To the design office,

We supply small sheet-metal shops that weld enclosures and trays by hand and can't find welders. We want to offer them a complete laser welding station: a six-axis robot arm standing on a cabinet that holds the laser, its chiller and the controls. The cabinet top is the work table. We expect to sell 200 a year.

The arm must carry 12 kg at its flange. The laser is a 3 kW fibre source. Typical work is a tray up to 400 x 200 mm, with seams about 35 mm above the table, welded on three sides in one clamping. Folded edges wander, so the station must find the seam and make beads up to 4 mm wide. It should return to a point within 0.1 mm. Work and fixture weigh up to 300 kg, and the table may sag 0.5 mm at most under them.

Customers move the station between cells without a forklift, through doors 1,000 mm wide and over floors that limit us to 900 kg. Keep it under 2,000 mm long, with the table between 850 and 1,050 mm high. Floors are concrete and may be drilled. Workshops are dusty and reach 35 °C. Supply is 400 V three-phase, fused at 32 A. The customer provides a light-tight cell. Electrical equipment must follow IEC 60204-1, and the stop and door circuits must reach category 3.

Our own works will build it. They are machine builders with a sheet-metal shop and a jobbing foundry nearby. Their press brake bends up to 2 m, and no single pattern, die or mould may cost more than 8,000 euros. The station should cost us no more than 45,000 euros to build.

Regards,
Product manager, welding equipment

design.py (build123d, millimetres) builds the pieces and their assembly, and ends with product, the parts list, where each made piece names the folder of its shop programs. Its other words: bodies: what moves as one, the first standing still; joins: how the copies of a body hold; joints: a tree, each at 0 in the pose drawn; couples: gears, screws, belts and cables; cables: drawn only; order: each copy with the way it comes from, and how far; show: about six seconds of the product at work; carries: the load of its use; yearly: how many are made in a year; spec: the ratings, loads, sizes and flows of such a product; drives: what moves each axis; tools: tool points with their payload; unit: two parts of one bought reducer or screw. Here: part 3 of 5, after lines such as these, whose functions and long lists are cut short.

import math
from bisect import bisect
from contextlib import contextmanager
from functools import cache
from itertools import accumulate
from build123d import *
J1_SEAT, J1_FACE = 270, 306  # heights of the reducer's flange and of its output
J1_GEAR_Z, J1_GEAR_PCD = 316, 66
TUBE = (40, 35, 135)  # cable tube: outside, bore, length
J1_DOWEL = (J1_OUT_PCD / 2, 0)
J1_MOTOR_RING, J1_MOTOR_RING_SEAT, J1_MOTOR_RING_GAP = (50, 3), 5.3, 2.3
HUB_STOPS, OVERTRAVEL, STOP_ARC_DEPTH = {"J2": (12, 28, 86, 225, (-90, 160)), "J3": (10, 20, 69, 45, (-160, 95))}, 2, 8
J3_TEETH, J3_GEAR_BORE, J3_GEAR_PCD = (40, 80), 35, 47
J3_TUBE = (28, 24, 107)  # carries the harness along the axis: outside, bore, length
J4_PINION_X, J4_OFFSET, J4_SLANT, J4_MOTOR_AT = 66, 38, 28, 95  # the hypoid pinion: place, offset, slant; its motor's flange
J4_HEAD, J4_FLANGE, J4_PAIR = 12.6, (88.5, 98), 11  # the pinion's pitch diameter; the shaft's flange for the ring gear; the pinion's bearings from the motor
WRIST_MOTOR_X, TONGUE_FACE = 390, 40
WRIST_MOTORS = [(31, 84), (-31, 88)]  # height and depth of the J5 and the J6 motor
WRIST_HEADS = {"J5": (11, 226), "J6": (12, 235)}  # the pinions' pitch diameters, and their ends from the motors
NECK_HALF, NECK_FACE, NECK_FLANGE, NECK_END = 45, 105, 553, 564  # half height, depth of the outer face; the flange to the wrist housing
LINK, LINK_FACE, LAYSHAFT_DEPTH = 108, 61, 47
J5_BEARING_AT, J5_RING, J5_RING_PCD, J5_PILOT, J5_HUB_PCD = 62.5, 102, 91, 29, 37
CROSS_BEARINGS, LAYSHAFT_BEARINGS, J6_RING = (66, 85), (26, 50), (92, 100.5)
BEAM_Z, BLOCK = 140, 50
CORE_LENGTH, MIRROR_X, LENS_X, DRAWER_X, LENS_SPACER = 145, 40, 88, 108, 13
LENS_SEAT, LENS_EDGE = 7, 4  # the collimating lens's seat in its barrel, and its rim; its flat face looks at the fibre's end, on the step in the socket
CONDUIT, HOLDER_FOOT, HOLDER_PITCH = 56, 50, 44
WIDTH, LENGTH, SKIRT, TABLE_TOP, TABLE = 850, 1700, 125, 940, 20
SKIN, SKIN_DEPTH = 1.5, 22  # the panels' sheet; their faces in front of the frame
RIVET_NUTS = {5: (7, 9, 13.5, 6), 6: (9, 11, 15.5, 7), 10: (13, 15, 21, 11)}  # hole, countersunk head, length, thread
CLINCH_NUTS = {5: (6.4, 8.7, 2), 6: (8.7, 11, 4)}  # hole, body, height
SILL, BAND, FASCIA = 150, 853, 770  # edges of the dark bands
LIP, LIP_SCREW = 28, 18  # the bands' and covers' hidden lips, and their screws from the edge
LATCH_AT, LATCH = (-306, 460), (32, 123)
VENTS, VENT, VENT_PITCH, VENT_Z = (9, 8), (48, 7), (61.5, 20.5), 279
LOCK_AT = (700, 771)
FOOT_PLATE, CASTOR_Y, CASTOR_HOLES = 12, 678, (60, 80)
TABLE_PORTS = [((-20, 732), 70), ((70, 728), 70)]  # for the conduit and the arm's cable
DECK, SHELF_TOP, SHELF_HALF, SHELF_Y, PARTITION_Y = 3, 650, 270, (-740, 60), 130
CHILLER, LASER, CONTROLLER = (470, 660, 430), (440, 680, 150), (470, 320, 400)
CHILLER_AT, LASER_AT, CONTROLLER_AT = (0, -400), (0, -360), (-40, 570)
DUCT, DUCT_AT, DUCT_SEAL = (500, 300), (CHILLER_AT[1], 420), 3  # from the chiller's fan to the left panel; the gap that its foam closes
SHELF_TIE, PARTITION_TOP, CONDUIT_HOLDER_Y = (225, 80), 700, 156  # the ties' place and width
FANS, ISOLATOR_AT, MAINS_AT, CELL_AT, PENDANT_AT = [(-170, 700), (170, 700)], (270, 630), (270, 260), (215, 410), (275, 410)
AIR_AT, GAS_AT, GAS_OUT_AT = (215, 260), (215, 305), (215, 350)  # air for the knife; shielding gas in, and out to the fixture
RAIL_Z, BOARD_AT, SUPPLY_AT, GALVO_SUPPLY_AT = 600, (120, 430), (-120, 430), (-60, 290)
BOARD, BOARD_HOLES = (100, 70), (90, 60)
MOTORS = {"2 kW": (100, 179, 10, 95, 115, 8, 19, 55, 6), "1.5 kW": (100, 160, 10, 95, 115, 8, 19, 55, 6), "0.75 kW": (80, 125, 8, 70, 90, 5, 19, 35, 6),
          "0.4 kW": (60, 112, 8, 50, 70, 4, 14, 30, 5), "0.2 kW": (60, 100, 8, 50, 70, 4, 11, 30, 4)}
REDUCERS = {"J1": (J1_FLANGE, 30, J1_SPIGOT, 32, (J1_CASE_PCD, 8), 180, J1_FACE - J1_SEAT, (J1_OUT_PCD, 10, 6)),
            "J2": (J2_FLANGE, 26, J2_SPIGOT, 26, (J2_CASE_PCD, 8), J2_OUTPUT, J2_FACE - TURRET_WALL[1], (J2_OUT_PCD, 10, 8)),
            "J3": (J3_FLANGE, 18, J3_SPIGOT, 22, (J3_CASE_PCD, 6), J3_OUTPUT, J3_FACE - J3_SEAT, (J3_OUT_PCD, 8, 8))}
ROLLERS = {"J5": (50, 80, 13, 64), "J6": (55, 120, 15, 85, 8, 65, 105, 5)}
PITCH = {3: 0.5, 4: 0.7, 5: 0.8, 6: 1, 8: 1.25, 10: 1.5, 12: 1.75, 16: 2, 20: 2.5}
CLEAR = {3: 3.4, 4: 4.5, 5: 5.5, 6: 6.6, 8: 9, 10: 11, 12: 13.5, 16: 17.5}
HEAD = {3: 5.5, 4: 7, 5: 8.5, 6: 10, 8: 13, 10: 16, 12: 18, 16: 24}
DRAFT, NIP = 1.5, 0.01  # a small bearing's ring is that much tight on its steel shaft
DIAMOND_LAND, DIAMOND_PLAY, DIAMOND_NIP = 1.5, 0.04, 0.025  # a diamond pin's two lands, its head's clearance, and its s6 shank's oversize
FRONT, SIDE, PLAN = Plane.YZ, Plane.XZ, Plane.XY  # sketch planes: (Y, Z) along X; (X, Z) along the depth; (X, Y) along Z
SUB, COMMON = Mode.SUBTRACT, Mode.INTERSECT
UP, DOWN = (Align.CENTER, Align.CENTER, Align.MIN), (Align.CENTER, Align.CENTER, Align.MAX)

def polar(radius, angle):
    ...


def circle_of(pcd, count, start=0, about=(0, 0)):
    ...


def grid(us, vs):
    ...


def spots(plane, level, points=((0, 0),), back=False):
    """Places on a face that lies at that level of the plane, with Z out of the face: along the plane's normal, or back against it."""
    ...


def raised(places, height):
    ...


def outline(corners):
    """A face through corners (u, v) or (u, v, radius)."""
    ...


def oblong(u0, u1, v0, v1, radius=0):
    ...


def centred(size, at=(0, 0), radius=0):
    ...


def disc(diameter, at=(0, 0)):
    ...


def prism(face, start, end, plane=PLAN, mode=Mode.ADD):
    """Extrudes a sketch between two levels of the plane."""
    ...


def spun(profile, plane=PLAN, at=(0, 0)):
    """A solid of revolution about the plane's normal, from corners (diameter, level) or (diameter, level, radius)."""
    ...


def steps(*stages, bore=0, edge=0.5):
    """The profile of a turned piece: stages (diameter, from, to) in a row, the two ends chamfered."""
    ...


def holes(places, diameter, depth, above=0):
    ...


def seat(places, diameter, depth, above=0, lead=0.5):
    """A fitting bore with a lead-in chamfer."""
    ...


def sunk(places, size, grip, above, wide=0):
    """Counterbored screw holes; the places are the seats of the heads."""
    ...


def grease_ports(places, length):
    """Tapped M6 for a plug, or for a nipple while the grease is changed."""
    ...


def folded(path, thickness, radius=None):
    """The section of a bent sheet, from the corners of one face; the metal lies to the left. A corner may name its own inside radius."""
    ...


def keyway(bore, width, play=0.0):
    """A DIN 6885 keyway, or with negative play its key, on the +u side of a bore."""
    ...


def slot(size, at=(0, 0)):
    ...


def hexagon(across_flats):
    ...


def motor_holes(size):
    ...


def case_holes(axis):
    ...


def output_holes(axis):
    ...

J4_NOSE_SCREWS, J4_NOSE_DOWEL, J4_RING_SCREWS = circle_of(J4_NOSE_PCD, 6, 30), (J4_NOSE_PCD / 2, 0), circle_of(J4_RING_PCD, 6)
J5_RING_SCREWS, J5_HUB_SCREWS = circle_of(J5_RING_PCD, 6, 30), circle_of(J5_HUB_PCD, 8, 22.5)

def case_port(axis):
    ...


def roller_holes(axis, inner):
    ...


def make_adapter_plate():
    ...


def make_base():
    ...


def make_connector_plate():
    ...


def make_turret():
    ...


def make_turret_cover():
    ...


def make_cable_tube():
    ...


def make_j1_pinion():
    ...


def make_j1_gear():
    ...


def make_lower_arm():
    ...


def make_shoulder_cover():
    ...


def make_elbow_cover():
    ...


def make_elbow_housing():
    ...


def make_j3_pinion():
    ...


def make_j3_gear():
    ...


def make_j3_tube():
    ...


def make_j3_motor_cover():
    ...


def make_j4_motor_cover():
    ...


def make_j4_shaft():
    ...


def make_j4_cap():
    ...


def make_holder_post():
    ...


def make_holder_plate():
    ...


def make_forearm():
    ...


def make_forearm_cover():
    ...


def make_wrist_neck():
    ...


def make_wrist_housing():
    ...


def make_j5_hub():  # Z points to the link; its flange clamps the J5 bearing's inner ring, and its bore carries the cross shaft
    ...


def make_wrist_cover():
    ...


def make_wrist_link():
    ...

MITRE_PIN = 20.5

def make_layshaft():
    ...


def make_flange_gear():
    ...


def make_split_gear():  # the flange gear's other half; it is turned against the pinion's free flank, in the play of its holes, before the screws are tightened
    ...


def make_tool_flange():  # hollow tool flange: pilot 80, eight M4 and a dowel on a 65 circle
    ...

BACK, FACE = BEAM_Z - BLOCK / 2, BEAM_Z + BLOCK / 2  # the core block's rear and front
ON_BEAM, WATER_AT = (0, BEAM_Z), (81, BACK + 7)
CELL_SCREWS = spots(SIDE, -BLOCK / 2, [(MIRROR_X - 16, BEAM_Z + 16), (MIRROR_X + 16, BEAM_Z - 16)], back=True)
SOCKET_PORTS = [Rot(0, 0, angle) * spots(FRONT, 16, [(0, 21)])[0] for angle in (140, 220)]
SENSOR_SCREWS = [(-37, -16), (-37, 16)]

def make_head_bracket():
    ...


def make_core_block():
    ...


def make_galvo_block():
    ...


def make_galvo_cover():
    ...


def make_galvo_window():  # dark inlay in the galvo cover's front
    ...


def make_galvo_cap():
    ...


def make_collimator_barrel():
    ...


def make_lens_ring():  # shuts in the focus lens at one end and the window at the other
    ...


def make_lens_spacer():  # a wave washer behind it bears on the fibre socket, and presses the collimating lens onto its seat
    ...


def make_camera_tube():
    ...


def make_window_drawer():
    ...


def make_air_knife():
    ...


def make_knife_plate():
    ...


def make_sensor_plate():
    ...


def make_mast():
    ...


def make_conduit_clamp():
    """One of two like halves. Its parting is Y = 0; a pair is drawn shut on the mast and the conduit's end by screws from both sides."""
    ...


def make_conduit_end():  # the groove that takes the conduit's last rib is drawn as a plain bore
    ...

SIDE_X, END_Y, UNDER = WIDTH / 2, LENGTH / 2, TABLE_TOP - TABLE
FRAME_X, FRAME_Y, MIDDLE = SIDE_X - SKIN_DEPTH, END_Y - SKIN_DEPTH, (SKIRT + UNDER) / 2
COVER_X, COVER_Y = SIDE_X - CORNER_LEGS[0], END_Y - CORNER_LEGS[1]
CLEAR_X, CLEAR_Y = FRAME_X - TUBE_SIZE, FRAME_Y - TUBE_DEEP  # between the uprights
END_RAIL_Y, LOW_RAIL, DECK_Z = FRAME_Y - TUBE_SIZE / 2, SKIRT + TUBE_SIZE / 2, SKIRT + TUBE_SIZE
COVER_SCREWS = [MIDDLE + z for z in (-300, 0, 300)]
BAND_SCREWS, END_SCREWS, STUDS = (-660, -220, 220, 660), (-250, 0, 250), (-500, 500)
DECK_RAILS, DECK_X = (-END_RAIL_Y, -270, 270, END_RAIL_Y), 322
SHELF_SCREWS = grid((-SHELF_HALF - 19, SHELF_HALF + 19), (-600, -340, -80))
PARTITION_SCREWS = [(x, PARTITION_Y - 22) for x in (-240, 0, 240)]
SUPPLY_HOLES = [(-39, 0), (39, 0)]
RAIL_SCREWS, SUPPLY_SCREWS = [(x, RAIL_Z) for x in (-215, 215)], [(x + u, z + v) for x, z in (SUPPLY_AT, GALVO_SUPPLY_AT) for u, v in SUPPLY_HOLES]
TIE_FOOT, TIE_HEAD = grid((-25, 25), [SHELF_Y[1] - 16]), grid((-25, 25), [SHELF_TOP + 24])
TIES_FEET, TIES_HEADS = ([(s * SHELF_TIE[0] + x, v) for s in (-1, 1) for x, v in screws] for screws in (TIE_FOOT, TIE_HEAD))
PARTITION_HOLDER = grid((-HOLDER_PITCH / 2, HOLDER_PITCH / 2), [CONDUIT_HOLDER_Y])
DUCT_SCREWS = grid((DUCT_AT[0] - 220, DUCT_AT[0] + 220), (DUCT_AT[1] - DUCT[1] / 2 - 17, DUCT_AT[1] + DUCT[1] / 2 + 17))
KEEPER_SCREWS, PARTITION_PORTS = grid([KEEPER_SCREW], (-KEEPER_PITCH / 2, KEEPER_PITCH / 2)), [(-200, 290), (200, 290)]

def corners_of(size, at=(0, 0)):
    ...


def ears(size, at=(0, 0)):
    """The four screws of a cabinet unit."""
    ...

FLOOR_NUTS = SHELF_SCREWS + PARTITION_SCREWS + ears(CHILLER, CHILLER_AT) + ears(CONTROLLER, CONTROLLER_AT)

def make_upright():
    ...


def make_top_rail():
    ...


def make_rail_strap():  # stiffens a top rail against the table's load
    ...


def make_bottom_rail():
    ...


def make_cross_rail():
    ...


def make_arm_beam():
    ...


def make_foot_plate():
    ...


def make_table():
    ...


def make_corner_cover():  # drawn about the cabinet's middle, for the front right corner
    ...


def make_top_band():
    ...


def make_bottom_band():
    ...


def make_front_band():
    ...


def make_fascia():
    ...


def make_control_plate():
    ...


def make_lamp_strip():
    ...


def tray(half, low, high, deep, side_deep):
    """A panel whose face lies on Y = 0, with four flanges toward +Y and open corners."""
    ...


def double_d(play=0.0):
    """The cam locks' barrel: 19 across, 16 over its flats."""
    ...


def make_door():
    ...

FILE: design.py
def make_side_panel():
    with BuildPart() as panel:
        tray(COVER_Y - 1.5, SILL, BAND - 0.6, 18, SKIN_DEPTH - SKIN - 0.2)
        for s in (-1, 1):
            prism(Pos(s * LOCK_AT[0], LOCK_AT[1]) * double_d(0.3), -SKIN, 0, SIDE, SUB)
        holes(spots(PLAN, SILL + SKIN, grid(STUDS, [10])), 6, SKIN)
    return panel.part


def make_vent_panel():  # the left side panel; the chiller's air leaves by its grille
    with BuildPart() as panel:
        add(make_side_panel())
        with BuildSketch(SIDE):
            with Locations((-DUCT_AT[0], DUCT_AT[1])):
                with GridLocations(100, 15, 5, 20):
                    SlotOverall(94, 10)
        extrude(amount=-SKIN, mode=SUB)
    return panel.part


def fan_holes(at):
    return corners_of((105, 105), at)


def make_rear_panel():
    y = FRAME_Y + SKIN
    with BuildPart() as panel:
        prism(folded([(END_Y, UNDER - 1), (y, UNDER - 1), (y, SKIRT), (END_Y, SKIRT)], SKIN), 1 - COVER_X, COVER_X - 1, FRONT)
        with BuildSketch(SIDE.offset(-y)):
            with Locations(*FANS):
                for row in range(-4, 5):
                    with Locations((0, 12 * row)):
                        SlotOverall(2 * round(math.sqrt(57 ** 2 - (12 * row) ** 2)), 8)
            with Locations((-66, 370)):
                with GridLocations(*VENT_PITCH, 8, 14):
                    SlotOverall(*VENT)
        extrude(amount=-SKIN, mode=SUB)
        for points, diameter in ((grid((LIP_SCREW - COVER_X, COVER_X - LIP_SCREW), COVER_SCREWS), CLEAR[5]), ([p for at in FANS for p in fan_holes(at)], CLEAR[4]),
                                 ([ISOLATOR_AT, AIR_AT, GAS_AT, GAS_OUT_AT, CELL_AT, PENDANT_AT], 22.5), ([MAINS_AT], 40.5)):
            holes(spots(SIDE, -y, points), diameter, SKIN)
    return panel.part


def make_keeper():  # the locks' cams bear on it
    with BuildPart() as keeper:
        prism(folded([(0, 16), (0, 0), (30, 0)], 2), -25, 25)
        for at in KEEPER_SCREWS:  # the slots set the cam's grip
            prism(slot((10, CLEAR[5]), at), -2, 0, SIDE, SUB)
    return keeper.part


def make_floor():
    with BuildPart() as floor:
        prism(centred((2 * CLEAR_X - 6, 2 * FRAME_Y - 8), radius=4), DECK_Z, DECK_Z + DECK)
        holes(spots(PLAN, DECK_Z + DECK, grid((-DECK_X, DECK_X), DECK_RAILS)), CLEAR[6], DECK)
        holes(spots(PLAN, DECK_Z + DECK, FLOOR_NUTS), CLINCH_NUTS[6][0], DECK)
        for size, at in (((400, 400), (0, -510)), ((400, 240), CONTROLLER_AT), ((400, 130), (0, -160))):  # the units above breathe through these
            prism(centred(size, at, 20), DECK_Z, DECK_Z + DECK, mode=SUB)
        with BuildSketch(PLAN.offset(DECK_Z)):  # the chiller draws most of its air through these
            for at, length, columns, rows in (((0, 25), 120, 35, 1), ((0, 190), 96, 42, 1), ((0, 342), 72, 42, 1), ((266, 590), 100, 8, 3)):
                with Locations(at):
                    with GridLocations(15, length + 8, columns, rows):
                        SlotOverall(length, 10, rotation=90)
        extrude(amount=DECK, mode=SUB)
    return floor.part


def make_shelf():  # carries the laser over the chiller
    x, z = SHELF_HALF, DECK_Z + DECK
    with BuildPart() as shelf:
        prism(folded([(x + 34, z + DECK), (x, z + DECK), (x, SHELF_TOP), (-x, SHELF_TOP), (-x, z + DECK), (-x - 34, z + DECK)], DECK), -SHELF_Y[1], -SHELF_Y[0], SIDE)
        for y in (-530, -150):  # the chiller breathes through these
            prism(centred((320, 340), (y, 420), 20), 0, x + 1, FRONT, SUB)
            prism(centred((400, 260), (0, y), 20), SHELF_TOP - DECK, SHELF_TOP, mode=SUB)
        holes(spots(PLAN, z + DECK, SHELF_SCREWS), CLEAR[6], DECK)
        prism(centred((DUCT[0] + 60, DUCT[1] + 60), DUCT_AT, 6), -x - 1, 0, FRONT, SUB)  # the duct passes here
        holes(spots(PLAN, SHELF_TOP, ears(LASER, LASER_AT) + TIES_FEET), CLINCH_NUTS[6][0], DECK)
    return shelf.part


def make_shelf_tie():  # two of them brace the shelf's top against the partition, so that the laser can't sway
    with BuildPart() as tie:
        prism(folded([(SHELF_Y[1] - 30, SHELF_TOP), (PARTITION_Y, SHELF_TOP), (PARTITION_Y, SHELF_TOP + 38)], DECK), -SHELF_TIE[1] / 2, SHELF_TIE[1] / 2, FRONT)
        holes(spots(PLAN, SHELF_TOP + DECK, TIE_FOOT) + spots(SIDE, DECK - PARTITION_Y, TIE_HEAD), CLEAR[6], DECK)
    return tie.part


def make_partition():  # parts the wet side from the switchgear, which it carries, and holds the conduit's mouth over the wet side
    z = DECK_Z + DECK
    with BuildPart() as partition:
        prism(folded([(PARTITION_Y + 44, PARTITION_TOP), (PARTITION_Y, PARTITION_TOP), (PARTITION_Y, z + DECK), (PARTITION_Y - 36, z + DECK)], DECK), -280, 280, FRONT)
        holes(spots(PLAN, z + DECK, PARTITION_SCREWS), CLEAR[6], DECK)
        holes(spots(PLAN, PARTITION_TOP, PARTITION_HOLDER), CLINCH_NUTS[6][0], DECK)
        for points, diameter in ((RAIL_SCREWS, CLINCH_NUTS[5][0]), (TIES_HEADS, CLINCH_NUTS[6][0]), (corners_of(BOARD_HOLES, BOARD_AT), 3), (SUPPLY_SCREWS, CLEAR[3]), (PARTITION_PORTS, 70)):
            holes(spots(SIDE, -PARTITION_Y, points), diameter, DECK)
    return partition.part


def make_interlock_board():
    with BuildPart() as board:
        prism(centred(BOARD), 0, 1.6)
        holes(spots(PLAN, 1.6, corners_of(BOARD_HOLES)), 3.2, 1.6)
    return board.part


# ======== Bought parts and units ========


def turned(profile):
    with BuildPart() as part:
        add(spun(profile))
    return part.part


def make_ring(bore, outside, length):
    return turned([(bore, 0), (outside, 0), (outside, length), (bore, length)])


@cache
def make_screw(standard, size, length):
    tip = [(0, -length), (size * 0.78, -length), (size, size * 0.11 - length)]
    head = {"ISO4762": [(size, 0), (HEAD[size], 0), (HEAD[size], 0.9 * size), (HEAD[size] - 0.2 * size, size), (0, size)],
            "ISO7380": [(size, 0), (1.9 * size, 0), (1.9 * size, 0.08 * size), (1.6 * size, 0.34 * size, 0.8 * size), (0.8 * size, 0.55 * size), (0, 0.55 * size)],
            "ISO10642": [(size, -0.62 * size), (2.24 * size, 0), (0, 0)], "ISO4026": [(size, 0), (0, 0)]}[standard]
    top, key = head[-1][1], {"ISO4762": 0.8, "ISO4026": 0.5}.get(standard, 0.6) * size
    with BuildPart() as screw:
        add(spun(tip + head))
        prism(hexagon(key), top - 0.55 * key, top, mode=SUB)
    return screw.part


def make_dowel(size, length):
    return turned(steps((size, 0, length), edge=0.08 * size))


def make_diamond_pin(size, length, shank):  # the head's lands look along Y, so it sets an angle and leaves its hole about 0.1 of room either way along X
    tip = size / 2 + DIAMOND_LAND / 2 / math.tan(math.radians(30))
    waist = tip * math.tan(math.radians(30))
    with BuildPart() as pin:
        add(spun(steps((size + DIAMOND_NIP, 0, shank), (size - DIAMOND_PLAY, shank, length), edge=0.08 * size)))
        prism(disc(2 * size) - outline([(waist, 0), (0, tip), (-waist, 0), (0, -tip)]), shank, length, mode=SUB)
    return pin.part


def make_o_ring(bore, cord):
    with BuildPart() as ring:
        Torus((bore + cord) / 2, cord / 2)
    return ring.part


def make_lip_seal(bore, outside, width):
    return turned([(outside, 0), (outside, width), (bore + 0.6 * (outside - bore), width), (bore + 0.6 * (outside - bore), 0.4 * width), (bore + 0.3 * (outside - bore), 0.4 * width),
                   (bore + 0.3 * (outside - bore), 0.9 * width), (bore, 0.75 * width), (bore + 0.2 * (outside - bore), 0)])


def make_ball_race(bore, outside, width, inner):
    # The balls are drawn as a ridge on the inner ring
    middle, c, h = bore + 0.32 * (outside - bore) - (0.6 if inner else 0.5), width / 2, 0.7
    face = bore if inner else outside
    return turned([(face, 0), (middle, 0), (middle, c - h), (middle + 2 * h, c), (middle, c + h), (middle, width), (face, width)])


def make_roller_ring(axis, inner):
    bore, outside, width, pitch, *bolts = ROLLERS[axis]
    h, c = 0.28 * width, width / 2
    with BuildPart() as ring:
        if inner:  # the rollers are drawn as one ridge
            add(spun([(bore, 0), (pitch - 0.5, 0), (pitch - 0.5, c - h), (pitch, c - h), (pitch + 2 * h, c), (pitch, c + h), (pitch - 0.5, c + h), (pitch - 0.5, width), (bore, width)]))
        else:
            add(spun([(pitch + 0.5, 0), (outside, 0), (outside, width - 0.6), (outside - 1.2, width), (pitch + 0.5, width), (pitch + 0.5, c + h), (pitch + 0.5 + 2 * h, c), (pitch + 0.5, c - h)]))
        if bolts and inner:
            holes(spots(PLAN, width, roller_holes(axis, True)), bolts[-1], width)
        elif bolts:
            sunk(spots(PLAN, width - bolts[-1] - 0.3, roller_holes(axis, False)), bolts[-1], width, bolts[-1] + 1)
    return ring.part


def make_motor_case(rating):
    frame, length, flange, pilot, _, screw, shaft, _, _ = MOTORS[rating]
    notch = motor_holes(rating)[0][0] - HEAD[screw] / 2 - 1.5
    with BuildPart() as case:
        prism(centred((frame, frame), radius=frame / 12), -0.76 * length, 0)
        for u, v in grid((-1, 1), (-1, 1)):
            prism(centred((frame, frame), (u * (notch + frame / 2), v * (notch + frame / 2)), 4), -length, -flange, mode=SUB)
        add(spun(steps((0.72 * frame, -length, -0.7 * length), (pilot, -0.7 * length, 3), edge=0.8)))  # encoder's cap, pilot
        prism(oblong(0.2 * frame, frame / 2 - 1, -0.2 * frame, 0.2 * frame, 2), -0.94 * length, -0.74 * length)  # keyed sockets for power, brake and encoder
        holes(spots(PLAN, 3), shaft + 11, 1)
        holes(spots(PLAN, 3), shaft + 0.1, 16)
        holes(spots(PLAN, -12), 0.45 * frame + 0.6, 0.5 * length)
        holes(spots(PLAN, 0, motor_holes(rating)), CLEAR[screw], flange)
    return case.part


def make_motor_shaft(rating):
    frame, case, *_, shaft, length, key = MOTORS[rating]
    with BuildPart() as part:
        add(spun(steps((0.45 * frame, -11.9 - 0.5 * case, -12.1), (shaft, -12.1, length))))
        prism(keyway(shaft, key), 7, length - 2)
    return part.part


def make_reducer_case(axis):
    flange, height, spigot, depth, (_, size), output, *_ = REDUCERS[axis]
    bore = min(output, spigot) - 10
    with BuildPart() as case:
        add(spun([(bore, -depth), (spigot - 2, -depth), (spigot, 1 - depth), (spigot, 0), (flange, 0), (flange, height - 1), (flange - 2, height), (bore, height), (bore, 5), (bore + 8, 0), (bore, -5)]))
        sunk(spots(PLAN, height - size - 1, case_holes(axis)), size, height, size + 2)
        grease_ports(case_port(axis), (flange - bore) / 2 + 1)
        if axis != "J1":
            prism(disc(spigot + 2) - disc(O_RINGS[axis]), O_RING_AT - 1.4, O_RING_AT + 1.4, mode=SUB)
            pin, length, radius, angle, _ = HUB_STOPS[axis]
            holes(spots(PLAN, height, [polar(radius, angle)]), pin, length - STOP_PROUD[axis])
    return case.part


def make_reducer_output(axis):
    # The carrier; its two main bearings are drawn as one ridge
    _, height, spigot, depth, _, output, face, (pcd, size, _) = REDUCERS[axis]
    body, bore = min(output, spigot) - 10.2, INPUTS[axis] + 0.1
    with BuildPart() as carrier:
        add(spun([(bore, 2 - depth), (body, 2 - depth), (body, -5), (body + 8, 0), (body, 5), (body, height + 0.5), (output, height + 0.5), (output, face - 0.5), (output - 1, face), (bore, face)]))
        holes(spots(PLAN, 16), bore + 6, 2)
        if axis == "J1":
            prism(disc(142) - disc(130), face, face + 3)  # pilot
            prism(disc(O_RINGS[axis] + 4.8) - disc(O_RINGS[axis] - 0.8), face - 1.5, face, mode=SUB)
            holes(spots(PLAN, face, [J1_DOWEL]), 8, 9)
        else:
            prism(disc(bore + 2) if axis == "J2" else disc(bore + 2) - disc(J3_TUBE[0] + 2), face - 8, face)  # grease cap
            holes(spots(PLAN, face, [(0, pcd / 2)]), 8, 10)  # dowel
        holes(spots(PLAN, face, output_holes(axis)), size, 24)
    return carrier.part


O_RINGS, O_RING_AT = {"J1": 143, "J2": 157, "J3": 125}, -8  # bores; cord 2, squeezed by a quarter. J1's lies inside the bolts, the others on the spigots
INPUTS = {"J1": 60, "J2": 34, "J3": 56}
STOP_PROUD = {"J2": 11, "J3": 9}  # the stop pins end 1 short of their arcs' floors


def make_reducer_input(axis):
    with BuildPart() as shaft:
        if axis == "J1":
            add(spun(steps((60, -28, 38), (78, 38, J1_GEAR_Z - J1_SEAT), (52, J1_GEAR_Z - J1_SEAT, 52), bore=44)))
            holes(spots(PLAN, J1_GEAR_Z - J1_SEAT, circle_of(J1_GEAR_PCD, 6)), 5, 8)
        elif axis == "J2":
            add(spun(steps((34, -30, 31.9))))
            holes(spots(PLAN, -30, back=True), 19, 43)
            prism(keyway(19, 6, 0.01), -30, 13, mode=SUB)
        else:
            add(spun(steps((J3_GEAR_BORE, -32, -26), (INPUTS[axis], -26, 21.9), bore=J3_TUBE[0] + 2)))
            holes(spots(PLAN, -26, circle_of(J3_GEAR_PCD, 6), back=True), 4, 12)
        prism(disc(INPUTS[axis] + 6) - disc(INPUTS[axis] - 2), 14.05, 15.95)  # its bearing
    return shaft.part

# The hypoid and spiral mitre gears are drawn to their pitch surfaces, with 1.5 free round each for the teeth's tips


def make_j4_ring_gear():
    face, back = J4_PINION_X + J4_HEAD / 2 + 0.1, J4_FLANGE[0] - 0.5
    with BuildPart() as ring:
        add(spun([(88, 76), (93, 76), (94, face), (116, face), (116, back), (88, back)]))
        holes(spots(PLAN, back, J4_RING_SCREWS), 5, 12)
    return ring.part


def make_ring_gear_shim():
    with BuildPart() as shim:
        prism(disc(114) - disc(88.2), 0, 0.5)
        holes(spots(PLAN, 0.5, J4_RING_SCREWS), CLEAR[5], 0.5)
    return shim.part


def make_j4_pinion():
    with BuildPart() as pinion:
        add(spun(steps((25, 3.5, J4_PAIR), (25 + NIP, J4_PAIR, J4_PAIR + 24), (30, J4_PAIR + 24, 39), (17, 39, 43), (J4_HEAD, 43, J4_MOTOR_AT - 31))))
        holes(spots(PLAN, 3.5, back=True), 14, 27.5)
        prism(keyway(14, 5, 0.01), 3.5, 31, mode=SUB)
    return pinion.part


WRIST_PAIR, TAIL_FLAT = NECK_END + 1 - WRIST_MOTOR_X, oblong(3.5, 6, -6, 6)  # the wrist pinions' bearings, from the motors


def make_wrist_pinion(axis):
    head, end = WRIST_HEADS[axis]
    with BuildPart() as pinion:
        add(spun(steps((9, 34, WRIST_PAIR - 6), (10, WRIST_PAIR - 6, WRIST_PAIR), (10 + NIP, WRIST_PAIR, WRIST_PAIR + 18), (15, WRIST_PAIR + 18, 200), (head, 200, end))))
        prism(TAIL_FLAT, 34, 54, mode=SUB)
    return pinion.part


COUPLING_GRUB = spots(FRONT, -8.5, [(0, 17)], back=True)  # bears on the motor's shaft opposite the key


def make_coupling():  # slips onto the motor's shaft; the pinion's tail slides in it, so that the neck's warming doesn't move the mesh
    with BuildPart() as sleeve:
        add(spun(steps((18, 5, 51))))
        seat(spots(PLAN, 5, back=True), 11, 25, lead=0.3)
        holes(COUPLING_GRUB, 3, 4, 1)
        prism(keyway(11, 4, 0.01), 5, 30, mode=SUB)
        prism(disc(9.02) - Pos(0.01, 0) * TAIL_FLAT, 30, 51, mode=SUB)
    return sleeve.part


def make_bearing_nut(size, outside, width):
    with BuildPart() as nut:
        prism(disc(outside) - disc(size), 0, width)
        with PolarLocations(outside / 2, 4):
            Box(4, outside / 6, width, align=UP, mode=SUB)
    return nut.part


def make_j5_ring_gear():  # its lip clamps the J5 bearing's outer ring
    bore, lip, face = ROLLERS["J5"][1], J5_BEARING_AT + ROLLERS["J5"][2], WRIST_MOTORS[0][1] - WRIST_HEADS["J5"][0] / 2 - 0.1
    with BuildPart() as ring:
        add(spun([(bore + 1, LINK_FACE), (J5_RING, LINK_FACE), (J5_RING, face - 1.5), (J5_RING - 3, face), (bore, face), (bore, lip + 1.5), (bore - 7, lip + 1.5), (bore - 7, lip), (bore, lip), (bore, LINK_FACE + 0.5)]))
        holes(spots(PLAN, LINK_FACE, J5_RING_SCREWS, back=True), 4, 11)
    return ring.part


CROSS_FLAT = oblong(5, 7, -7, 7)


def make_j6_ring_gear():
    (start, back), face = J6_RING, WRIST_MOTORS[1][1] + WRIST_HEADS["J6"][0] / 2 + 0.1
    with BuildPart() as ring:
        add(spun([(12, start), (18, start), (18, face + 2), (68, face + 2), (68, face), (98, face), (98, back), (12, back)]))
        prism(disc(13) & CROSS_FLAT, start, back)  # drives by the shaft's flat
    return ring.part


MITRE = [(21.4, 10.75), (29.9, 15), (25.9, 17)]  # module 1.5, 20 teeth: diameter, distance from the apex


def make_cross_shaft():
    (first, second), end = CROSS_BEARINGS, J6_RING[1] - 0.5  # it ends short of the ring gear's back, so that the washer clamps the gear
    with BuildPart() as shaft:
        add(spun([(0, LAYSHAFT_DEPTH + MITRE[0][1]), *((d, LAYSHAFT_DEPTH + z) for d, z in MITRE), (15, LAYSHAFT_DEPTH + MITRE[2][1]), (15, first), (12 + NIP, first), (12 + NIP, second + 6), (11.98, second + 6),
                  (11.98, end), (0, end)]))
        prism(CROSS_FLAT, second + 6.5, end, mode=SUB)
        holes(spots(PLAN, end), 5, 13)
    return shaft.part


def make_mitre_gear():
    back = LAYSHAFT_BEARINGS[0]
    with BuildPart() as gear:
        add(spun([(10, MITRE[0][1]), *MITRE, (20, MITRE[2][1]), (20, back - 2), (15, back - 2), (15, back), (10, back)]))
        holes(spots(FRONT, 10, [(0, MITRE_PIN)]), 3, 20)
    return gear.part


SPRING_PIN_D = 3  # nominal diameter: that of the drilled hole
SPRING_PIN_L = 20  # length
SPRING_PIN_WALL = 0.6  # wall thickness
SPRING_PIN_CHAMFER = 0.6  # length of the tapered ends
SPRING_PIN_SLOT = 0.36  # slot width, fitted


def make_spring_pin_pin():
    with BuildPart() as pin:
        with Locations((0, 0, -SPRING_PIN_L / 2)):
            Cylinder(SPRING_PIN_D / 2, SPRING_PIN_L)
            chamfer(pin.edges().filter_by(GeomType.CIRCLE), SPRING_PIN_CHAMFER, 0.5 * SPRING_PIN_WALL)
            Cylinder(SPRING_PIN_D / 2 - SPRING_PIN_WALL, SPRING_PIN_L, mode=Mode.SUBTRACT)
        with Locations((0, -SPRING_PIN_D / 2, -SPRING_PIN_L / 2)):
            Box(SPRING_PIN_SLOT, SPRING_PIN_D, SPRING_PIN_L, mode=Mode.SUBTRACT)
    return pin.part


WAVE_WASHER_OD = 18.6  # outer diameter
WAVE_WASHER_ID = 15.3  # inner diameter
WAVE_WASHER_T = 0.25  # sheet thickness
WAVE_WASHER_HIGH = 1  # working height, as drawn; 1.9 when free


def wave_washer_helper(radius):
    turns = [math.radians(10 * i) for i in range(36)]
    wave = (WAVE_WASHER_HIGH - WAVE_WASHER_T) / 2
    return Edge.make_spline([(radius * math.cos(a), radius * math.sin(a), wave + wave * math.cos(3 * a)) for a in turns], periodic=True)


def make_wave_washer_washer():
    with BuildPart() as washer:
        sheet = Face.make_surface_from_curves(wave_washer_helper(WAVE_WASHER_ID / 2), wave_washer_helper(WAVE_WASHER_OD / 2))  # the waved underside
        extrude(sheet, amount=WAVE_WASHER_T, dir=(0, 0, 1))
    return washer.part


def make_cable_clamp():
    with BuildPart() as clamp:
        prism(disc(10), 0, 6)
        prism(oblong(0, 12, -5, 5), 2, 6)
        prism(disc(18, (16, 11)), -5, 5, SIDE)
        holes(spots(SIDE, 5, [(16, 11)]), 14.4, 10)
        holes(spots(PLAN, 6), CLEAR[5], 6)
    return clamp.part


HOLDER_SCREWS = spots(PLAN, 8, grid([0], (-HOLDER_PITCH / 2, HOLDER_PITCH / 2)))


def make_conduit_holder():
    with BuildPart() as holder:
        prism(disc(86, (0, HOLDER_FOOT)), -17, 17, FRONT)
        prism(oblong(-30, 30, 0, 30), -17, 17, FRONT)
        prism(oblong(-12, 12, 86, 102, 3), -13, 13, FRONT)  # catch
        holes(spots(FRONT, 17, [(0, HOLDER_FOOT)]), CONDUIT + 2, 34)
        sunk(HOLDER_SCREWS, 6, 8, 92)
    return holder.part


def make_galvo_body():
    return turned([(0, -46), (22, -46), (22, -11), (4.05, -11), (4.05, -30), (0, -30)])


def make_galvo_mirror():
    with BuildPart() as rotor:
        prism(disc(4), -29.9, -7)
        prism(centred((1.5, 19)), -7, 7)
    return rotor.part


def make_lens(diameter, edge):
    return turned([(0, 0), (diameter, 0), (diameter, edge), (diameter - 5, edge), (diameter / 3, edge + 1, diameter), (0, edge + 1)])


def make_mirror_cell():
    with BuildPart() as cell:
        prism(disc(28, (MIRROR_X, BEAM_Z)), -BLOCK / 2, 13, SIDE)
        prism(outline([(MIRROR_X - 30, -28), (MIRROR_X + 20, 22), (MIRROR_X + 20, -28)]), BACK, FACE, mode=SUB)
        prism(centred((42, 42), (MIRROR_X, BEAM_Z), 3), -BLOCK / 2 - 4, -BLOCK / 2, SIDE)
        holes(spots(FRONT, 70, [ON_BEAM]), 12, 60)
        holes(raised(CELL_SCREWS, 4), CLEAR[3], 4)
    return cell.part


def make_fibre_socket():  # QBH
    with BuildPart() as socket:
        add(spun([(12, -12), (22, -12), (22, 0), (28, 0), (28, 12), (30, 12), (30, 30), (26, 33), (20, 33), (20, 52), (12, 58), (8, 58), (8, 20), (12, 20)]))
        with Locations(*SOCKET_PORTS):
            Cylinder(5.5, 4, align=DOWN)
        prism(disc(23) - disc(16), 16, 26, mode=SUB)  # water jacket
        holes(SOCKET_PORTS, 5, 6)
    return socket.part


def make_camera():
    with BuildPart() as camera:
        prism(centred((60, 60), radius=3), 0, 52)
        prism(disc(22) - disc(16), -12, 0)
    return camera.part


def make_seam_sensor():
    with BuildPart() as sensor:
        prism(outline([(-46, -36, 4), (-46, 36, 4), (48, 36, 6), (54, 10, 6), (54, -24, 6), (42, -36, 6)]), -58, 0)
        prism(oblong(-38, 40, -52, -22, 4), -41, -36, SIDE)  # lid
        prism(centred((30, 30), (6, -29), 3), 50, 59, FRONT)  # window's hood
        holes(spots(PLAN, 0, SENSOR_SCREWS), 4, 10)
    return sensor.part


def make_push_in_fitting():
    with BuildPart() as fitting:
        add(spun([(2.5, -4), (5, -4), (5, 0), (9, 0), (9, 13), (10, 13), (10, 15), (6, 15), (6, 4), (2.5, 4)]))
        prism(hexagon(10) - disc(8), 0, 5)
    return fitting.part


def make_levelling_foot():
    with BuildPart() as foot:
        add(spun([(0, 0), (80, 0, 4), (80, 20, 8), (34, 23), (30, 34), (20, 34), (20, 150), (0, 150)]))
        holes(spots(PLAN, 23, [(0, 27)]), CLEAR[10], 23)  # for the floor anchor
    return foot.part


def make_nut(size, flats, height):
    with BuildPart() as nut:
        prism(hexagon(flats) - disc(size), 0, height)
    return nut.part


CASTOR_WHEEL = (-34, -68)  # trail, and drop under the plate


def make_castor_plate():
    with BuildPart() as plate:
        prism(centred((CASTOR_HOLES[1] + 20, CASTOR_HOLES[0] + 24), radius=8), -3, 0)
        add(spun([(0, -3), (66, -3), (66, -9), (16, -9), (16, -17.1), (24, -17.1), (24, -20), (0, -20)]))
        holes(spots(PLAN, 0, corners_of(CASTOR_HOLES[::-1])), CLEAR[8], 3)
    return plate.part


def make_castor_fork():
    x, z = CASTOR_WHEEL
    with BuildPart() as fork:
        prism(outline([(34, -14), (26, -50, 30), (x + 4, z - 16, 12), (x - 16, z, 10), (-36, -14)]), -23, 23, SIDE)
        prism(oblong(-80, 40, -90, -17), -20, 20, SIDE, SUB)
        prism(disc(70), -17, -9.1)
        prism(outline([(-34, -14), (-84, -16), (-86, -20), (-34, -17.5)]), -16, 16, SIDE)  # brake pedal
        holes(spots(PLAN, 0), 16.1, 20)
        prism(disc(12, CASTOR_WHEEL), -23, 23, SIDE)  # axle
    return fork.part


def make_castor_wheel():
    return turned([(12.1, -19.8), (24, -19.8), (24, -12), (60, -12), (60, -16), (80, -16, 5), (80, 16, 5), (60, 16), (60, 12), (24, 12), (24, 19.8), (12.1, 19.8)])


def make_clinch_nut(size):
    hole, body, height = CLINCH_NUTS[size]
    return turned([(size, -0.9), (hole, -0.9), (hole, 0), (body, 0), (body, height), (size, height)])


def make_rivet_nut(size):  # drawn without the collar that setting folds behind the wall
    hole, head, length, thread = RIVET_NUTS[size]
    return turned([(size + 0.6, 0), (head, 0), (hole, (hole - head) / 2), (hole, -length), (size, -length), (size, thread - length), (size + 0.6, thread - length)])


def make_spring_washer():  # DIN 127 B, M6, pressed flat
    with BuildPart() as washer:
        prism(disc(11.8) - disc(6.8) - oblong(0, 6, -0.2, 0.2), 0, 1.6)
    return washer.part


def make_ring_terminal():
    with BuildPart() as terminal:
        prism(disc(12) + oblong(0, 14, -2.5, 2.5) - disc(6.4), 0, 1)
        prism(disc(6, (0, 3)), 13, 26, FRONT)
    return terminal.part


def make_lock_barrel():
    with BuildPart() as barrel:
        add(spun([(0, 0), (24, 0), (24, 1.5), (19, 4), (0, 4)]))
        prism(double_d(), -18, 0)
        holes(spots(PLAN, 4), 12.1, 22)
        holes(spots(PLAN, 4), 16.1, 3)
    return barrel.part


def make_lock_cam(reach):
    with BuildPart() as cam:
        prism(oblong(-8, reach, -8, 8, 4), -27, -25)
        prism(centred((6, 6)), -27, -25, mode=SUB)
    return cam.part


def make_latch_case():
    with BuildPart() as case:
        prism(centred(LATCH, radius=3), 0, 3)
        prism(centred((LATCH[0] - 6.3, LATCH[1] - 10.3), radius=2), -18, 0)
        prism(centred((20, 74), (0, 14), 2) - centred((18.5, 72.5), (0, 14), 1.5), 1, 3, mode=SUB)  # flush handle
        holes(spots(PLAN, 3), 12.1, 21)
        holes(spots(PLAN, 3), 16.1, 2)
        holes(spots(PLAN, -18, LATCH_SCREWS, back=True), 4, 10)
    return case.part


LATCH_SCREWS = [(0, -40), (0, 40)]


def make_latch_bracket():
    with BuildPart() as bracket:
        prism(folded([(-17, -SKIN), (-17, -20.5), (17, -20.5), (17, -SKIN)], 2), -50, 50, SIDE)
        holes(spots(PLAN, -18), 16.5, 3)
        holes(spots(PLAN, -18, LATCH_SCREWS), CLEAR[4], 3)
    return bracket.part


def make_spindle():  # of the door's latch and of the side panels' locks
    with BuildPart() as spindle:
        add(spun([(0, 3), (16, 3), (16, 1.1), (12, 1.1), (12, -18.1), (16, -18.1), (16, -25), (0, -25)]))
        prism(centred((6, 6)), -27, -25)
        prism(centred((2, 9)), 0, 3, mode=SUB)
        holes(spots(PLAN, -27, back=True), 4, 10)
    return spindle.part


def make_switch_body(front):
    """A 22 mm panel device, which goes in from the front."""
    with BuildPart() as body:
        prism(disc(22), -16, 0)
        prism(centred((14, 16), radius=2), -40, -16)  # contacts and terminals
        if front == "socket":
            prism(centred((46, 30), radius=3), 0, 4)
            with Locations((-10, 0, 4), (10, 0, 4)):
                Box(14, 18, 2, mode=SUB)
        else:
            add(spun([(0, 0), (30, 0), (30, 9), (27, 11), (0, 11)]))
            holes(spots(PLAN, 11), 14.1, 20)
    return body.part


def make_switch_contacts():
    with BuildPart() as block:
        prism(disc(29), -6, 0)
        prism(centred((30, 38), radius=2), -42, -6)
        holes(spots(PLAN, 0), 22, 16)
    return block.part


def make_selector_knob():
    with BuildPart() as knob:
        add(spun([(0, -8.9), (14, -8.9), (14, 11.1), (25, 11.1), (24, 16), (0, 16)]))
        prism(centred((8, 25), radius=3), 16, 27)
    return knob.part


def make_stop_head():
    return turned([(0, -4), (14, -4), (14, 16), (22, 16), (22, 22), (40, 25), (40, 35, 4), (20, 39, 20), (0, 39)])


def make_isolator():
    with BuildPart() as front:
        prism(disc(22), -16, 0)
        prism(centred((64, 64), radius=5), 0, 6)
        prism(centred((14, 50), radius=5), 6, 19)
    return front.part


def make_gland(thread, bore):
    with BuildPart() as gland:
        prism(disc(thread), -12, 0)
        prism(hexagon(thread + 6), 0, 6)
        add(spun([(0, 6), (thread + 2, 6), (thread + 2, 18, 5), (0, 18)]))
        holes(spots(PLAN, 18), bore, 30)
    return gland.part


def make_arm_socket():
    with BuildPart() as socket:
        prism(disc(50), -16, 0)
        add(spun(steps((62, 0, 4), (46, 4, 20))))
        prism(disc(38) - oblong(16, 20, -2, 2), 8, 20, mode=SUB)  # keyed mouth
    return socket.part


def make_arm_plug():  # its outlet points along +Y
    with BuildPart() as plug:
        add(spun([(46, 6), (56, 6), (56, 26), (42, 26), (42, 74, 8), (0, 74), (0, 20), (46, 20)]))
        prism(disc(32, (0, 55)), -44, 0, SIDE)
    return plug.part


def make_battery_box():
    with BuildPart() as box:
        prism(disc(40), -12, 0)
        prism(centred((56, 62), radius=5), 0, 20)
    return box.part


def make_cabinet_unit(size, grille, signals=()):
    """Laser, chiller or controller: a case on a foot plate, with its grille in front and its sockets behind."""
    width, length, height = size
    with BuildPart() as unit:
        prism(centred((width, length), radius=4), 0, height)
        prism(centred((width - 30, length + 44), radius=4), 0, 3)
        holes(spots(PLAN, 3, ears(size)), CLEAR[6], 3)
        with BuildSketch(SIDE.offset(length / 2)):
            with Locations((0, height / 2)):
                with GridLocations(0, 24, 1, grille):
                    Rectangle(width - 100, 10)
        extrude(amount=-4, mode=SUB)
        with Locations(*spots(SIDE, -length / 2, [(x, height / 2) for x in (-150, -75, 0, 75, 150)], back=True)):
            Cylinder(15, 12, align=UP)
        for x in signals:
            prism(disc(20, (x, height / 2 + 45)), -length / 2 - 12, -length / 2, SIDE)
    return unit.part


CHILLER_SCREWS = spots(FRONT, -CHILLER[0] / 2, [(y - CHILLER_AT[1], z - DECK_Z - DECK) for y, z in DUCT_SCREWS], back=True)


def make_chiller():
    with BuildPart() as chiller:
        add(make_cabinet_unit(CHILLER, 14))
        prism(centred((DUCT[0] - 20, DUCT[1] - 20), (0, DUCT_AT[1] - DECK_Z - DECK), 10), -CHILLER[0] / 2, 10 - CHILLER[0] / 2, FRONT, SUB)  # its fans' outlet
        holes(CHILLER_SCREWS, 5, 14)
    return chiller.part


DUCT_END = SKIN + DUCT_SEAL - SIDE_X


def duct_frame(outside, inside=0):
    return centred((DUCT[0] + 2 * outside, DUCT[1] + 2 * outside), DUCT_AT) - centred((DUCT[0] + 2 * inside, DUCT[1] + 2 * inside), DUCT_AT)


def make_duct():
    start = -CHILLER[0] / 2
    with BuildPart() as duct:
        prism(duct_frame(0.8), DUCT_END, start, FRONT)
        prism(duct_frame(25), start - 1.6, start, FRONT)
        prism(duct_frame(10), DUCT_END, DUCT_END + 0.8, FRONT)
        holes(spots(FRONT, start, DUCT_SCREWS), CLEAR[5], 2)
    return duct.part


def make_duct_seal():
    with BuildPart() as seal:
        prism(duct_frame(10), DUCT_END - 1.4 * DUCT_SEAL, DUCT_END, FRONT)
    return seal.part


def make_din_rail():  # EN 60715, 35 x 7.5
    with BuildPart() as rail:
        prism(outline([(-13.5, 0), (13.5, 0), (13.5, 6.5), (17.5, 6.5), (17.5, 7.5), (12.5, 7.5), (12.5, 1), (-12.5, 1), (-12.5, 7.5), (-17.5, 7.5), (-17.5, 6.5), (-13.5, 6.5)]), -255, 255, FRONT)
        holes(spots(PLAN, 1, [(x, 0) for x, _ in RAIL_SCREWS]), CLEAR[5], 1)
    return rail.part


def make_rail_device(width, height, depth):
    with BuildPart() as device:
        h = height / 2
        prism(outline([(-h, 4), (-15, 4), (-15, 6.5), (-17.5, 6.5), (-17.5, 7.5), (17.5, 7.5), (17.5, 6.5), (15, 6.5), (15, 4), (h, 4), (h, depth - 18), (22, depth - 18), (22, depth), (-22, depth), (-22, depth - 18), (-h, depth - 18)]),
              -width / 2, width / 2, FRONT)
    return device.part


def make_power_supply():
    with BuildPart() as supply:
        prism(centred((159, 97)), 0, 30)
        prism(oblong(62, 80, -48.5, 48.5), 14, 30, mode=SUB)  # terminals
        holes(spots(PLAN, 0, SUPPLY_HOLES, back=True), 3, 7)
    return supply.part


def make_standoff():
    with BuildPart() as standoff:
        prism(hexagon(5.5), 0, 10)
        prism(disc(3), -6, 0)
        holes(spots(PLAN, 10), 3, 7)
    return standoff.part


def make_fan():
    with BuildPart() as fan:
        prism(centred((120, 120), radius=6) - disc(116), 0, 38)
        prism(disc(50), 0, 36)
        with PolarLocations(41, 7):
            Box(36, 3, 30, align=UP)
        holes(spots(PLAN, 38, fan_holes((0, 0))), 4, 38)
    return fan.part


def make_block(length, width, height):
    with BuildPart() as block:
        Box(length, width, height, align=UP)
    return block.part


# ======== Parts list ========

SHAPES, PIECES, PLACES = {}, {}, {}
STEEL, SHEET, GEAR_STEEL, IRON, CAST, ALLOY = "mild steel S235", "steel DC01", "case-hardening steel 16MnCr5", "cast iron", "aluminium A356", "aluminium 6061-T6"
# The A356 links are heat treated to T6 before they are machined; their process sheets name the alloy only
YELLOW, GREEN, WHITE, GREY, BLACK = (f"{colour} paint" for colour in ("#ecd91e", "#4b9f37", "#e4e4e4", "#3b3b3d", "#242426"))
DARK = "black plastic"


def made(material, finish, *makers):
    for make in makers:
        folder = make.__name__.removeprefix("make_")
        name = folder.replace("_", " ").capitalize()
        SHAPES[name], PIECES[name] = (make,), {"folder": folder, "material": material, "finish": finish}


def bought(name, sold_as, *shape, **more):
    SHAPES[name], PIECES[name] = shape, {"bought": sold_as, **more}
    return name


def xyz(vector):
    return [round(c, 6) + 0 for c in vector]


def threads(places, size, depth, male=False, pitch=None):
    return [{"male": male, "d": size, "pitch": pitch or PITCH[size], "from": xyz(place.position), "to": xyz((place * Pos(0, 0, -depth)).position)} for place in places]


made(STEEL, WHITE, make_upright, make_top_rail, make_rail_strap, make_bottom_rail, make_cross_rail, make_arm_beam, make_foot_plate, make_table)
made("galvanised steel DX51D", "zinc steel", make_floor, make_shelf, make_shelf_tie, make_partition, make_keeper)
made(SHEET, GREEN, make_corner_cover)
made(SHEET, GREY, make_top_band, make_bottom_band, make_front_band, make_fascia)
made(SHEET, WHITE, make_door, make_side_panel, make_vent_panel, make_rear_panel)
made("aluminium 5052-H32", WHITE, make_control_plate)
made("acrylic", "#3fae3a plastic", make_lamp_strip)
made("acrylic", DARK, make_galvo_window)
made("FR4", "green plastic", make_interlock_board)
made(STEEL, BLACK, make_adapter_plate, make_connector_plate, make_holder_plate)
made(IRON, BLACK, make_base)
made(IRON, YELLOW, make_turret)
made(CAST, YELLOW, make_lower_arm, make_elbow_housing, make_forearm, make_turret_cover, make_j3_motor_cover, make_forearm_cover)
made(CAST, BLACK, make_wrist_neck, make_wrist_housing, make_wrist_link, make_head_bracket)
made(CAST, GREY, make_j4_motor_cover)
made("aluminium 5052-H32", YELLOW, make_shoulder_cover, make_elbow_cover)
made("aluminium 5052-H32", BLACK, make_wrist_cover)
made(GEAR_STEEL, "steel", make_j1_pinion, make_j1_gear, make_j3_pinion, make_j3_gear, make_layshaft, make_flange_gear, make_split_gear)
made("steel C45", "blackened steel", make_j4_shaft, make_tool_flange, make_cable_tube, make_j3_tube, make_j5_hub)
made(ALLOY, BLACK, make_j4_cap, make_holder_post, make_mast)
made(ALLOY, "aluminium", make_core_block, make_galvo_block, make_galvo_cover, make_galvo_cap, make_collimator_barrel, make_lens_ring, make_lens_spacer, make_camera_tube, make_window_drawer, make_air_knife,
     make_knife_plate, make_sensor_plate, make_conduit_clamp, make_conduit_end)

for rating, case_grams, shaft_grams, torque in (("2 kW", 6100, 1300, "6.4 / 19.1"), ("1.5 kW", 5400, 1100, "4.8 / 14.3"), ("0.75 kW", 2420, 580, "2.4 / 7.2"), ("0.4 kW", 1410, 290, "1.27 / 3.8"), ("0.2 kW", 1060, 240, "0.64 / 1.9")):
    motor = f"AC servomotor {rating} 200 V, {torque} N m, 5000 rpm, 24 V brake, absolute encoder"
    bought(f"Motor {rating}", motor, make_motor_case, rating, finish=BLACK, grams=case_grams)
    bought(f"Rotor {rating}", motor, make_motor_shaft, rating, finish="steel", grams=shaft_grams)

for axis, reducer, grams in (("J1", "hollow cycloidal reducer 490 N m, 32.54 to 1", (5900, 7800, 900)), ("J2", "cycloidal reducer 600 N m, 121 to 1", (3700, 5400, 400)),
                             ("J3", "hollow cycloidal reducer 245 N m, 57 to 1", (2000, 2300, 650))):
    bought(f"{axis} reducer case", reducer, make_reducer_case, axis, finish="blackened steel", grams=grams[0], threads=threads(case_port(axis), 6, 12))
    bought(f"{axis} reducer output", reducer, make_reducer_output, axis, finish="steel", grams=grams[1], threads=threads(spots(PLAN, REDUCERS[axis][6], output_holes(axis)), REDUCERS[axis][7][1], 24))
    bought(f"{axis} reducer input", reducer, make_reducer_input, axis, finish="steel", grams=grams[2])
    bought(f"{axis} O-ring", f"ORING {O_RINGS[axis]}x2", make_o_ring, O_RINGS[axis], 2)
bought("J1 motor O-ring", "ORING {}x{}".format(*J1_MOTOR_RING), make_o_ring, *J1_MOTOR_RING)
PIECES["J1 reducer input"]["threads"] = threads(spots(PLAN, J1_GEAR_Z - J1_SEAT, circle_of(J1_GEAR_PCD, 6)), 5, 8)
PIECES["J3 reducer input"]["threads"] = threads(spots(PLAN, -26, circle_of(J3_GEAR_PCD, 6), back=True), 4, 12)

for axis, kind, load, grams in (("J5", "crossed", 20.9, (160, 110)), ("J6", "sealed bolted crossed", 29.5, (631, 369))):
    bearing = "{} roller bearing {} x {} x {}, static {} kN".format(kind, *ROLLERS[axis][:3], load)
    bought(f"{axis} bearing outer", bearing, make_roller_ring, axis, False, finish="blackened steel", grams=grams[0])
    bought(f"{axis} bearing inner", bearing, make_roller_ring, axis, True, finish="steel", grams=grams[1])
PIECES["J6 bearing inner"]["threads"] = threads(spots(PLAN, ROLLERS["J6"][2], roller_holes("J6", True)), 5, ROLLERS["J6"][2])
PAIRED = "angular contact ball bearing, matched back to back,"
for number, kind, sizes in (("6901", "", (12, 24, 6)), ("6816", "sealed thin section bearing", (80, 100, 10)), ("7005", PAIRED, (25, 47, 12)), ("7200", PAIRED, (10, 30, 9))):
    bearing = "{} {}, {} x {} x {}".format(kind, number, *sizes) if kind else f"BEARING {number}"
    bought(f"Bearing {number} inner", bearing, make_ball_race, *sizes, True, finish="steel")
    bought(f"Bearing {number} outer", bearing, make_ball_race, *sizes, False, finish="steel")
# Shims are picked by thickness from the measured seat and the mounting distance that is marked on each gear. The J4 cap's preloads the two thin bearings by 0.03, cold.
for name, bore, outside, thick in (("J4 cap shim", 92, 99.8, 1), ("J4 shim", 40, 46.8, 1), ("Wrist shim", 24, 29.8, 1), ("J5 shim", 50.2, 58, 0.5), ("J5 outer shim", 68, 79.8, 1.5), ("J6 shim", 12.1, 15, 1),
                                   ("Mitre shim", 21, 23.8, 0.5)):
    bought(name, f"bearing shim {bore} x {outside} x {thick}", make_ring, bore, outside, thick, finish="steel")
bought("Ring gear shim", "peelable shim 88.2 x 114 x 0.5 with six holes", make_ring_gear_shim, finish="steel")
bought("J4 spacer", "steel spacer 41 x 46.8 x 8", make_ring, 41, 46.8, J4_PAIR - 3, finish="steel")
for name, number, size, pitch, *sizes in (("J4 pinion nut", 5, 25, 1.5, 38, 7), ("Wrist pinion nut", 0, 10, 0.75, 18, 4)):
    bought(name, f"self-locking bearing nut KM{number}, M{size} x {pitch}", make_bearing_nut, size, *sizes, finish="steel", threads=threads([Pos(0, 0, sizes[1])], size, sizes[1], pitch=pitch))
bought("Coupling", "steel sleeve coupling 18 x 46, bores 11 with keyway and set screw thread M3, and 9 with flat", make_coupling, finish="steel", threads=threads(raised(COUPLING_GRUB, 0.5), 3, 3.5))
bought("Spring pin", "slotted spring pin ISO 8752 3 x 20, heavy duty, 6.32 kN", make_spring_pin_pin, material="spring steel", finish="oiled spring steel", grams=0.662)
bought("Grease plug", "screw plug M6 x 5, hexagon socket, with sealant", make_screw, "ISO4026", 6, 5, finish="zinc steel", threads=threads([Location()], 6, 5, True))
for axis, sizes, grams in (("J1", (40, 52, 7), 12), ("J3", (J3_TUBE[0], J3_GEAR_BORE, 4), 3), ("J4", (80, 100, 10), 40), ("J5", (J5_RING, J5_RING + 6, 3), 4), ("J6", (55, 63, 5), 6)):
    bought(f"{axis} seal", "rotary shaft seal {} x {} x {}, nbr".format(*sizes) + ", made to order" * (axis == "J5"), make_lip_seal, *sizes, finish="black rubber", material="rubber NBR", grams=grams)

# The gear maker sells each wrist axis's reducer as a set of gears that are lapped together; J6's has a hypoid pair of 48 and 5 teeth and a mitre pair
J4_SET, J5_SET, J6_SET = (f"lapped {kind} reducer set, {ratio} to 1" for kind, ratio in (("hypoid", 65), ("hypoid", 60), ("hypoid and spiral mitre", 9.6)))
bought("J4 pinion", J4_SET, make_j4_pinion, finish="steel", threads=threads([Pos(0, 0, J4_PAIR)], 25, J4_PAIR - 3.5, True, 1.5))
bought("J4 ring gear", J4_SET, make_j4_ring_gear, finish="steel", threads=threads(spots(PLAN, J4_FLANGE[0] - 0.5, J4_RING_SCREWS), 5, 12))
for axis, gear_set in (("J5", J5_SET), ("J6", J6_SET)):
    bought(f"{axis} pinion", gear_set, make_wrist_pinion, axis, finish="steel", threads=threads([Pos(0, 0, WRIST_PAIR)], 10, 6, True, 0.75))
bought("J5 ring gear", J5_SET, make_j5_ring_gear, finish="steel", threads=threads(spots(PLAN, LINK_FACE, J5_RING_SCREWS, back=True), 4, 11))
bought("J6 ring gear", J6_SET, make_j6_ring_gear, finish="steel")
bought("Cross shaft", J6_SET, make_cross_shaft, finish="steel", threads=threads(spots(PLAN, J6_RING[1] - 0.5), 5, 13))
bought("Mitre gear", J6_SET, make_mitre_gear, finish="steel")
for name, (first, second) in (("Spacer", LAYSHAFT_BEARINGS), ("Cross shaft spacer", CROSS_BEARINGS)):
    bought(name, f"steel spacer 12.2 x 15 x {second - first - 6}", make_ring, 12.2, 15, second - first - 6, finish="steel")
bought("Cable clamp", "cable clamp 14 for an M5 screw", make_cable_clamp, finish=DARK, material="PA6")
bought("Conduit holder", "conduit holder with lid, size 56", make_conduit_holder, finish=DARK, material="PA6", grams=110)

GALVO = "galvanometer scanner motor, 14 mm aperture, with mirror and driver, 15 V 1.5 A"
bought("Galvo body", GALVO, make_galvo_body, finish="steel", grams=70)
bought("Galvo mirror", GALVO, make_galvo_mirror, finish="chrome", grams=5)
bought("Collimating lens", "fused silica lens 20, f 50, coated for 1080 nm", make_lens, 19.9, LENS_EDGE, finish="clear", material="glass")
bought("Lens washer", "wave spring washer for bearing 626, 18.6 x 15.3 x 0.25, 25 N", make_wave_washer_washer, material="spring steel", finish="bright steel", grams=0.172, flexible=True)
bought("Focus lens", "fused silica lens 30, f 250, coated for 1080 nm", make_lens, 29.9, 4, finish="clear", material="glass")
bought("Window", "fused silica protective window 25 x 2", turned, steps((25, 0, 2), edge=0.2), finish="clear", material="glass")
bought("Mirror", "dichroic mirror 22 x 1.4 for 1080 nm at 45 degrees", turned, steps((22, 0, 1.4), edge=0.1), finish="clear", material="glass")
bought("Mirror cell", "45 degree mirror mount 28", make_mirror_cell, finish="aluminium", material=ALLOY)
bought("Fibre socket", "QBH fibre socket with water-cooled plug, 3 kW", make_fibre_socket, finish="stainless steel", grams=150, threads=threads(SOCKET_PORTS, 5, 5))
bought("Window seal", "window seal ring 22 x 25.2 x 2.7, FKM faced with PTFE", make_ring, 22, 25.2, 2.7, finish="black rubber", material="rubber FKM")
bought("Galvo O-ring", "ORING 31x1.5", make_o_ring, 31, 1.5)
bought("Camera", "industrial camera with lens, 24 V 3 W", make_camera, finish="aluminium", grams=260)
bought("Seam sensor", "laser seam tracking sensor, 24 V 8 W", make_seam_sensor, finish="aluminium", grams=620, threads=threads(spots(PLAN, 0, SENSOR_SCREWS), 4, 10))
bought("Hose fitting", "push-in fitting M5 for 6 mm hose", make_push_in_fitting, finish="nickel", grams=5, threads=threads([Location()], 5, 4, True))
for name, bore, hole, length in (("Grommet", 8, 16, 3), ("J3 grommet", 8, 20, 3), ("J4 grommet", 8, 20, 6), ("Elbow grommet", 18, 28, 2), ("Arm grommet", 30, 36, 6), ("Cable grommet", 22, 28, 6),
                                 ("Tube grommet", 29, TUBE[1], 10), ("Partition grommet", 60, 70, DECK),
                                 ("Table grommet", 24, TABLE_PORTS[1][1], TABLE)):  # slit, so that they go on after the plugs have passed; drawn without slit and lips
    bought(name, f"rubber grommet {bore} x {hole} x {length}", make_ring, bore, hole + 0.2, length, finish="black rubber", material="rubber")
bought("Conduit grommet", "flanged guide bush for conduit size 56, 69.4 x 20", turned,
       [(TABLE_PORTS[0][1] - 0.6, 0), (TABLE_PORTS[0][1] - 0.6, TABLE), (80, TABLE), (80, TABLE + 3), (67, TABLE + 3), (CONDUIT + 2, TABLE / 2, 20), (67, 0)], finish=DARK, material="PA6")

bought("Levelling foot", "levelling foot 80 with anchor hole, M20 x 116", make_levelling_foot, finish="zinc steel", grams=750, threads=threads([Pos(0, 0, 150)], 20, 116, True))
bought("Foot nut", "ISO4035 M20", make_nut, 20, 30, 10)
CASTOR = "swivel castor 80 with brake, 350 kg"
bought("Castor plate", CASTOR, make_castor_plate, finish="zinc steel", grams=300)
bought("Castor fork", CASTOR, make_castor_fork, finish="zinc steel", grams=420)
bought("Castor wheel", CASTOR, make_castor_wheel, finish="dark grey plastic", material="PA6", grams=180)
bought("Pivot sleeve", "steel spacer 5.2 x 8 x 6", make_ring, 5.2, 8, 6, finish="zinc steel")
for size in CLINCH_NUTS:
    bought(f"Clinch nut M{size}", f"CLINCH M{size}", make_clinch_nut, size)
for size, (_, _, length, thread) in RIVET_NUTS.items():
    bought(f"Rivet nut M{size}", f"blind rivet nut M{size}, countersunk head, steel", make_rivet_nut, size, finish="zinc steel", threads=threads([Pos(0, 0, thread - length)], size, thread))
bought("Earth stud", "weld stud M6 x 10, ISO 13918 PT, steel 4.8, copper plated", turned, [(0, 0), (7.5, 0), (7.5, 1), (6, 1), (6, 10), (0, 10)], finish="copper", material=STEEL,
       threads=threads([Pos(0, 0, 10)], 6, 8, True))
bought("Ring terminal", "crimp ring terminal M6, 4-6 mm2", make_ring_terminal, finish="tin", material="copper")

bought("Earth lock washer", "spring lock washer M6, DIN 127 B, 6.1 x 11.8 x 1.6", make_spring_washer, finish="zinc steel", grams=0.9)
bought("Earth nut", "ISO4032 M6", make_nut, 6, 10, 5.2)
bought("Pivot washer", "NYLON M8", make_ring, 8.4, 16, 1.6)
bought("Washer M5", "large washer ISO 7093-1 M5, 5.3 x 15 x 1", make_ring, 5.3, 15, 1, finish="steel")
bought("Stud", "STUD M4x8", turned, [(0, 0), (4, 0), (4, 7.5), (3.1, 8), (0, 8)])
bought("Lock", "cam lock 19", make_lock_barrel, finish="chrome", grams=20, threads=threads([Location()], 19, 18, True, 1))
bought("Lock plug", "cam lock 19", make_spindle, finish="chrome", grams=25, threads=threads(spots(PLAN, -27, back=True), 4, 10))
bought("Lock nut", "thin nut M19 x 1", make_nut, 19, 22, 3, finish="zinc steel", threads=threads([Pos(0, 0, 3)], 19, 3, pitch=1))
bought("Lock cam", "lock cam 24", make_lock_cam, 24, finish="zinc steel")
bought("Latch case", "flush quarter-turn latch 32 x 123", make_latch_case, finish=GREY, grams=160, threads=threads(spots(PLAN, -18, LATCH_SCREWS, back=True), 4, 10))
bought("Latch spindle", "flush quarter-turn latch 32 x 123", make_spindle, finish=GREY, grams=25, threads=threads(spots(PLAN, -27, back=True), 4, 10))
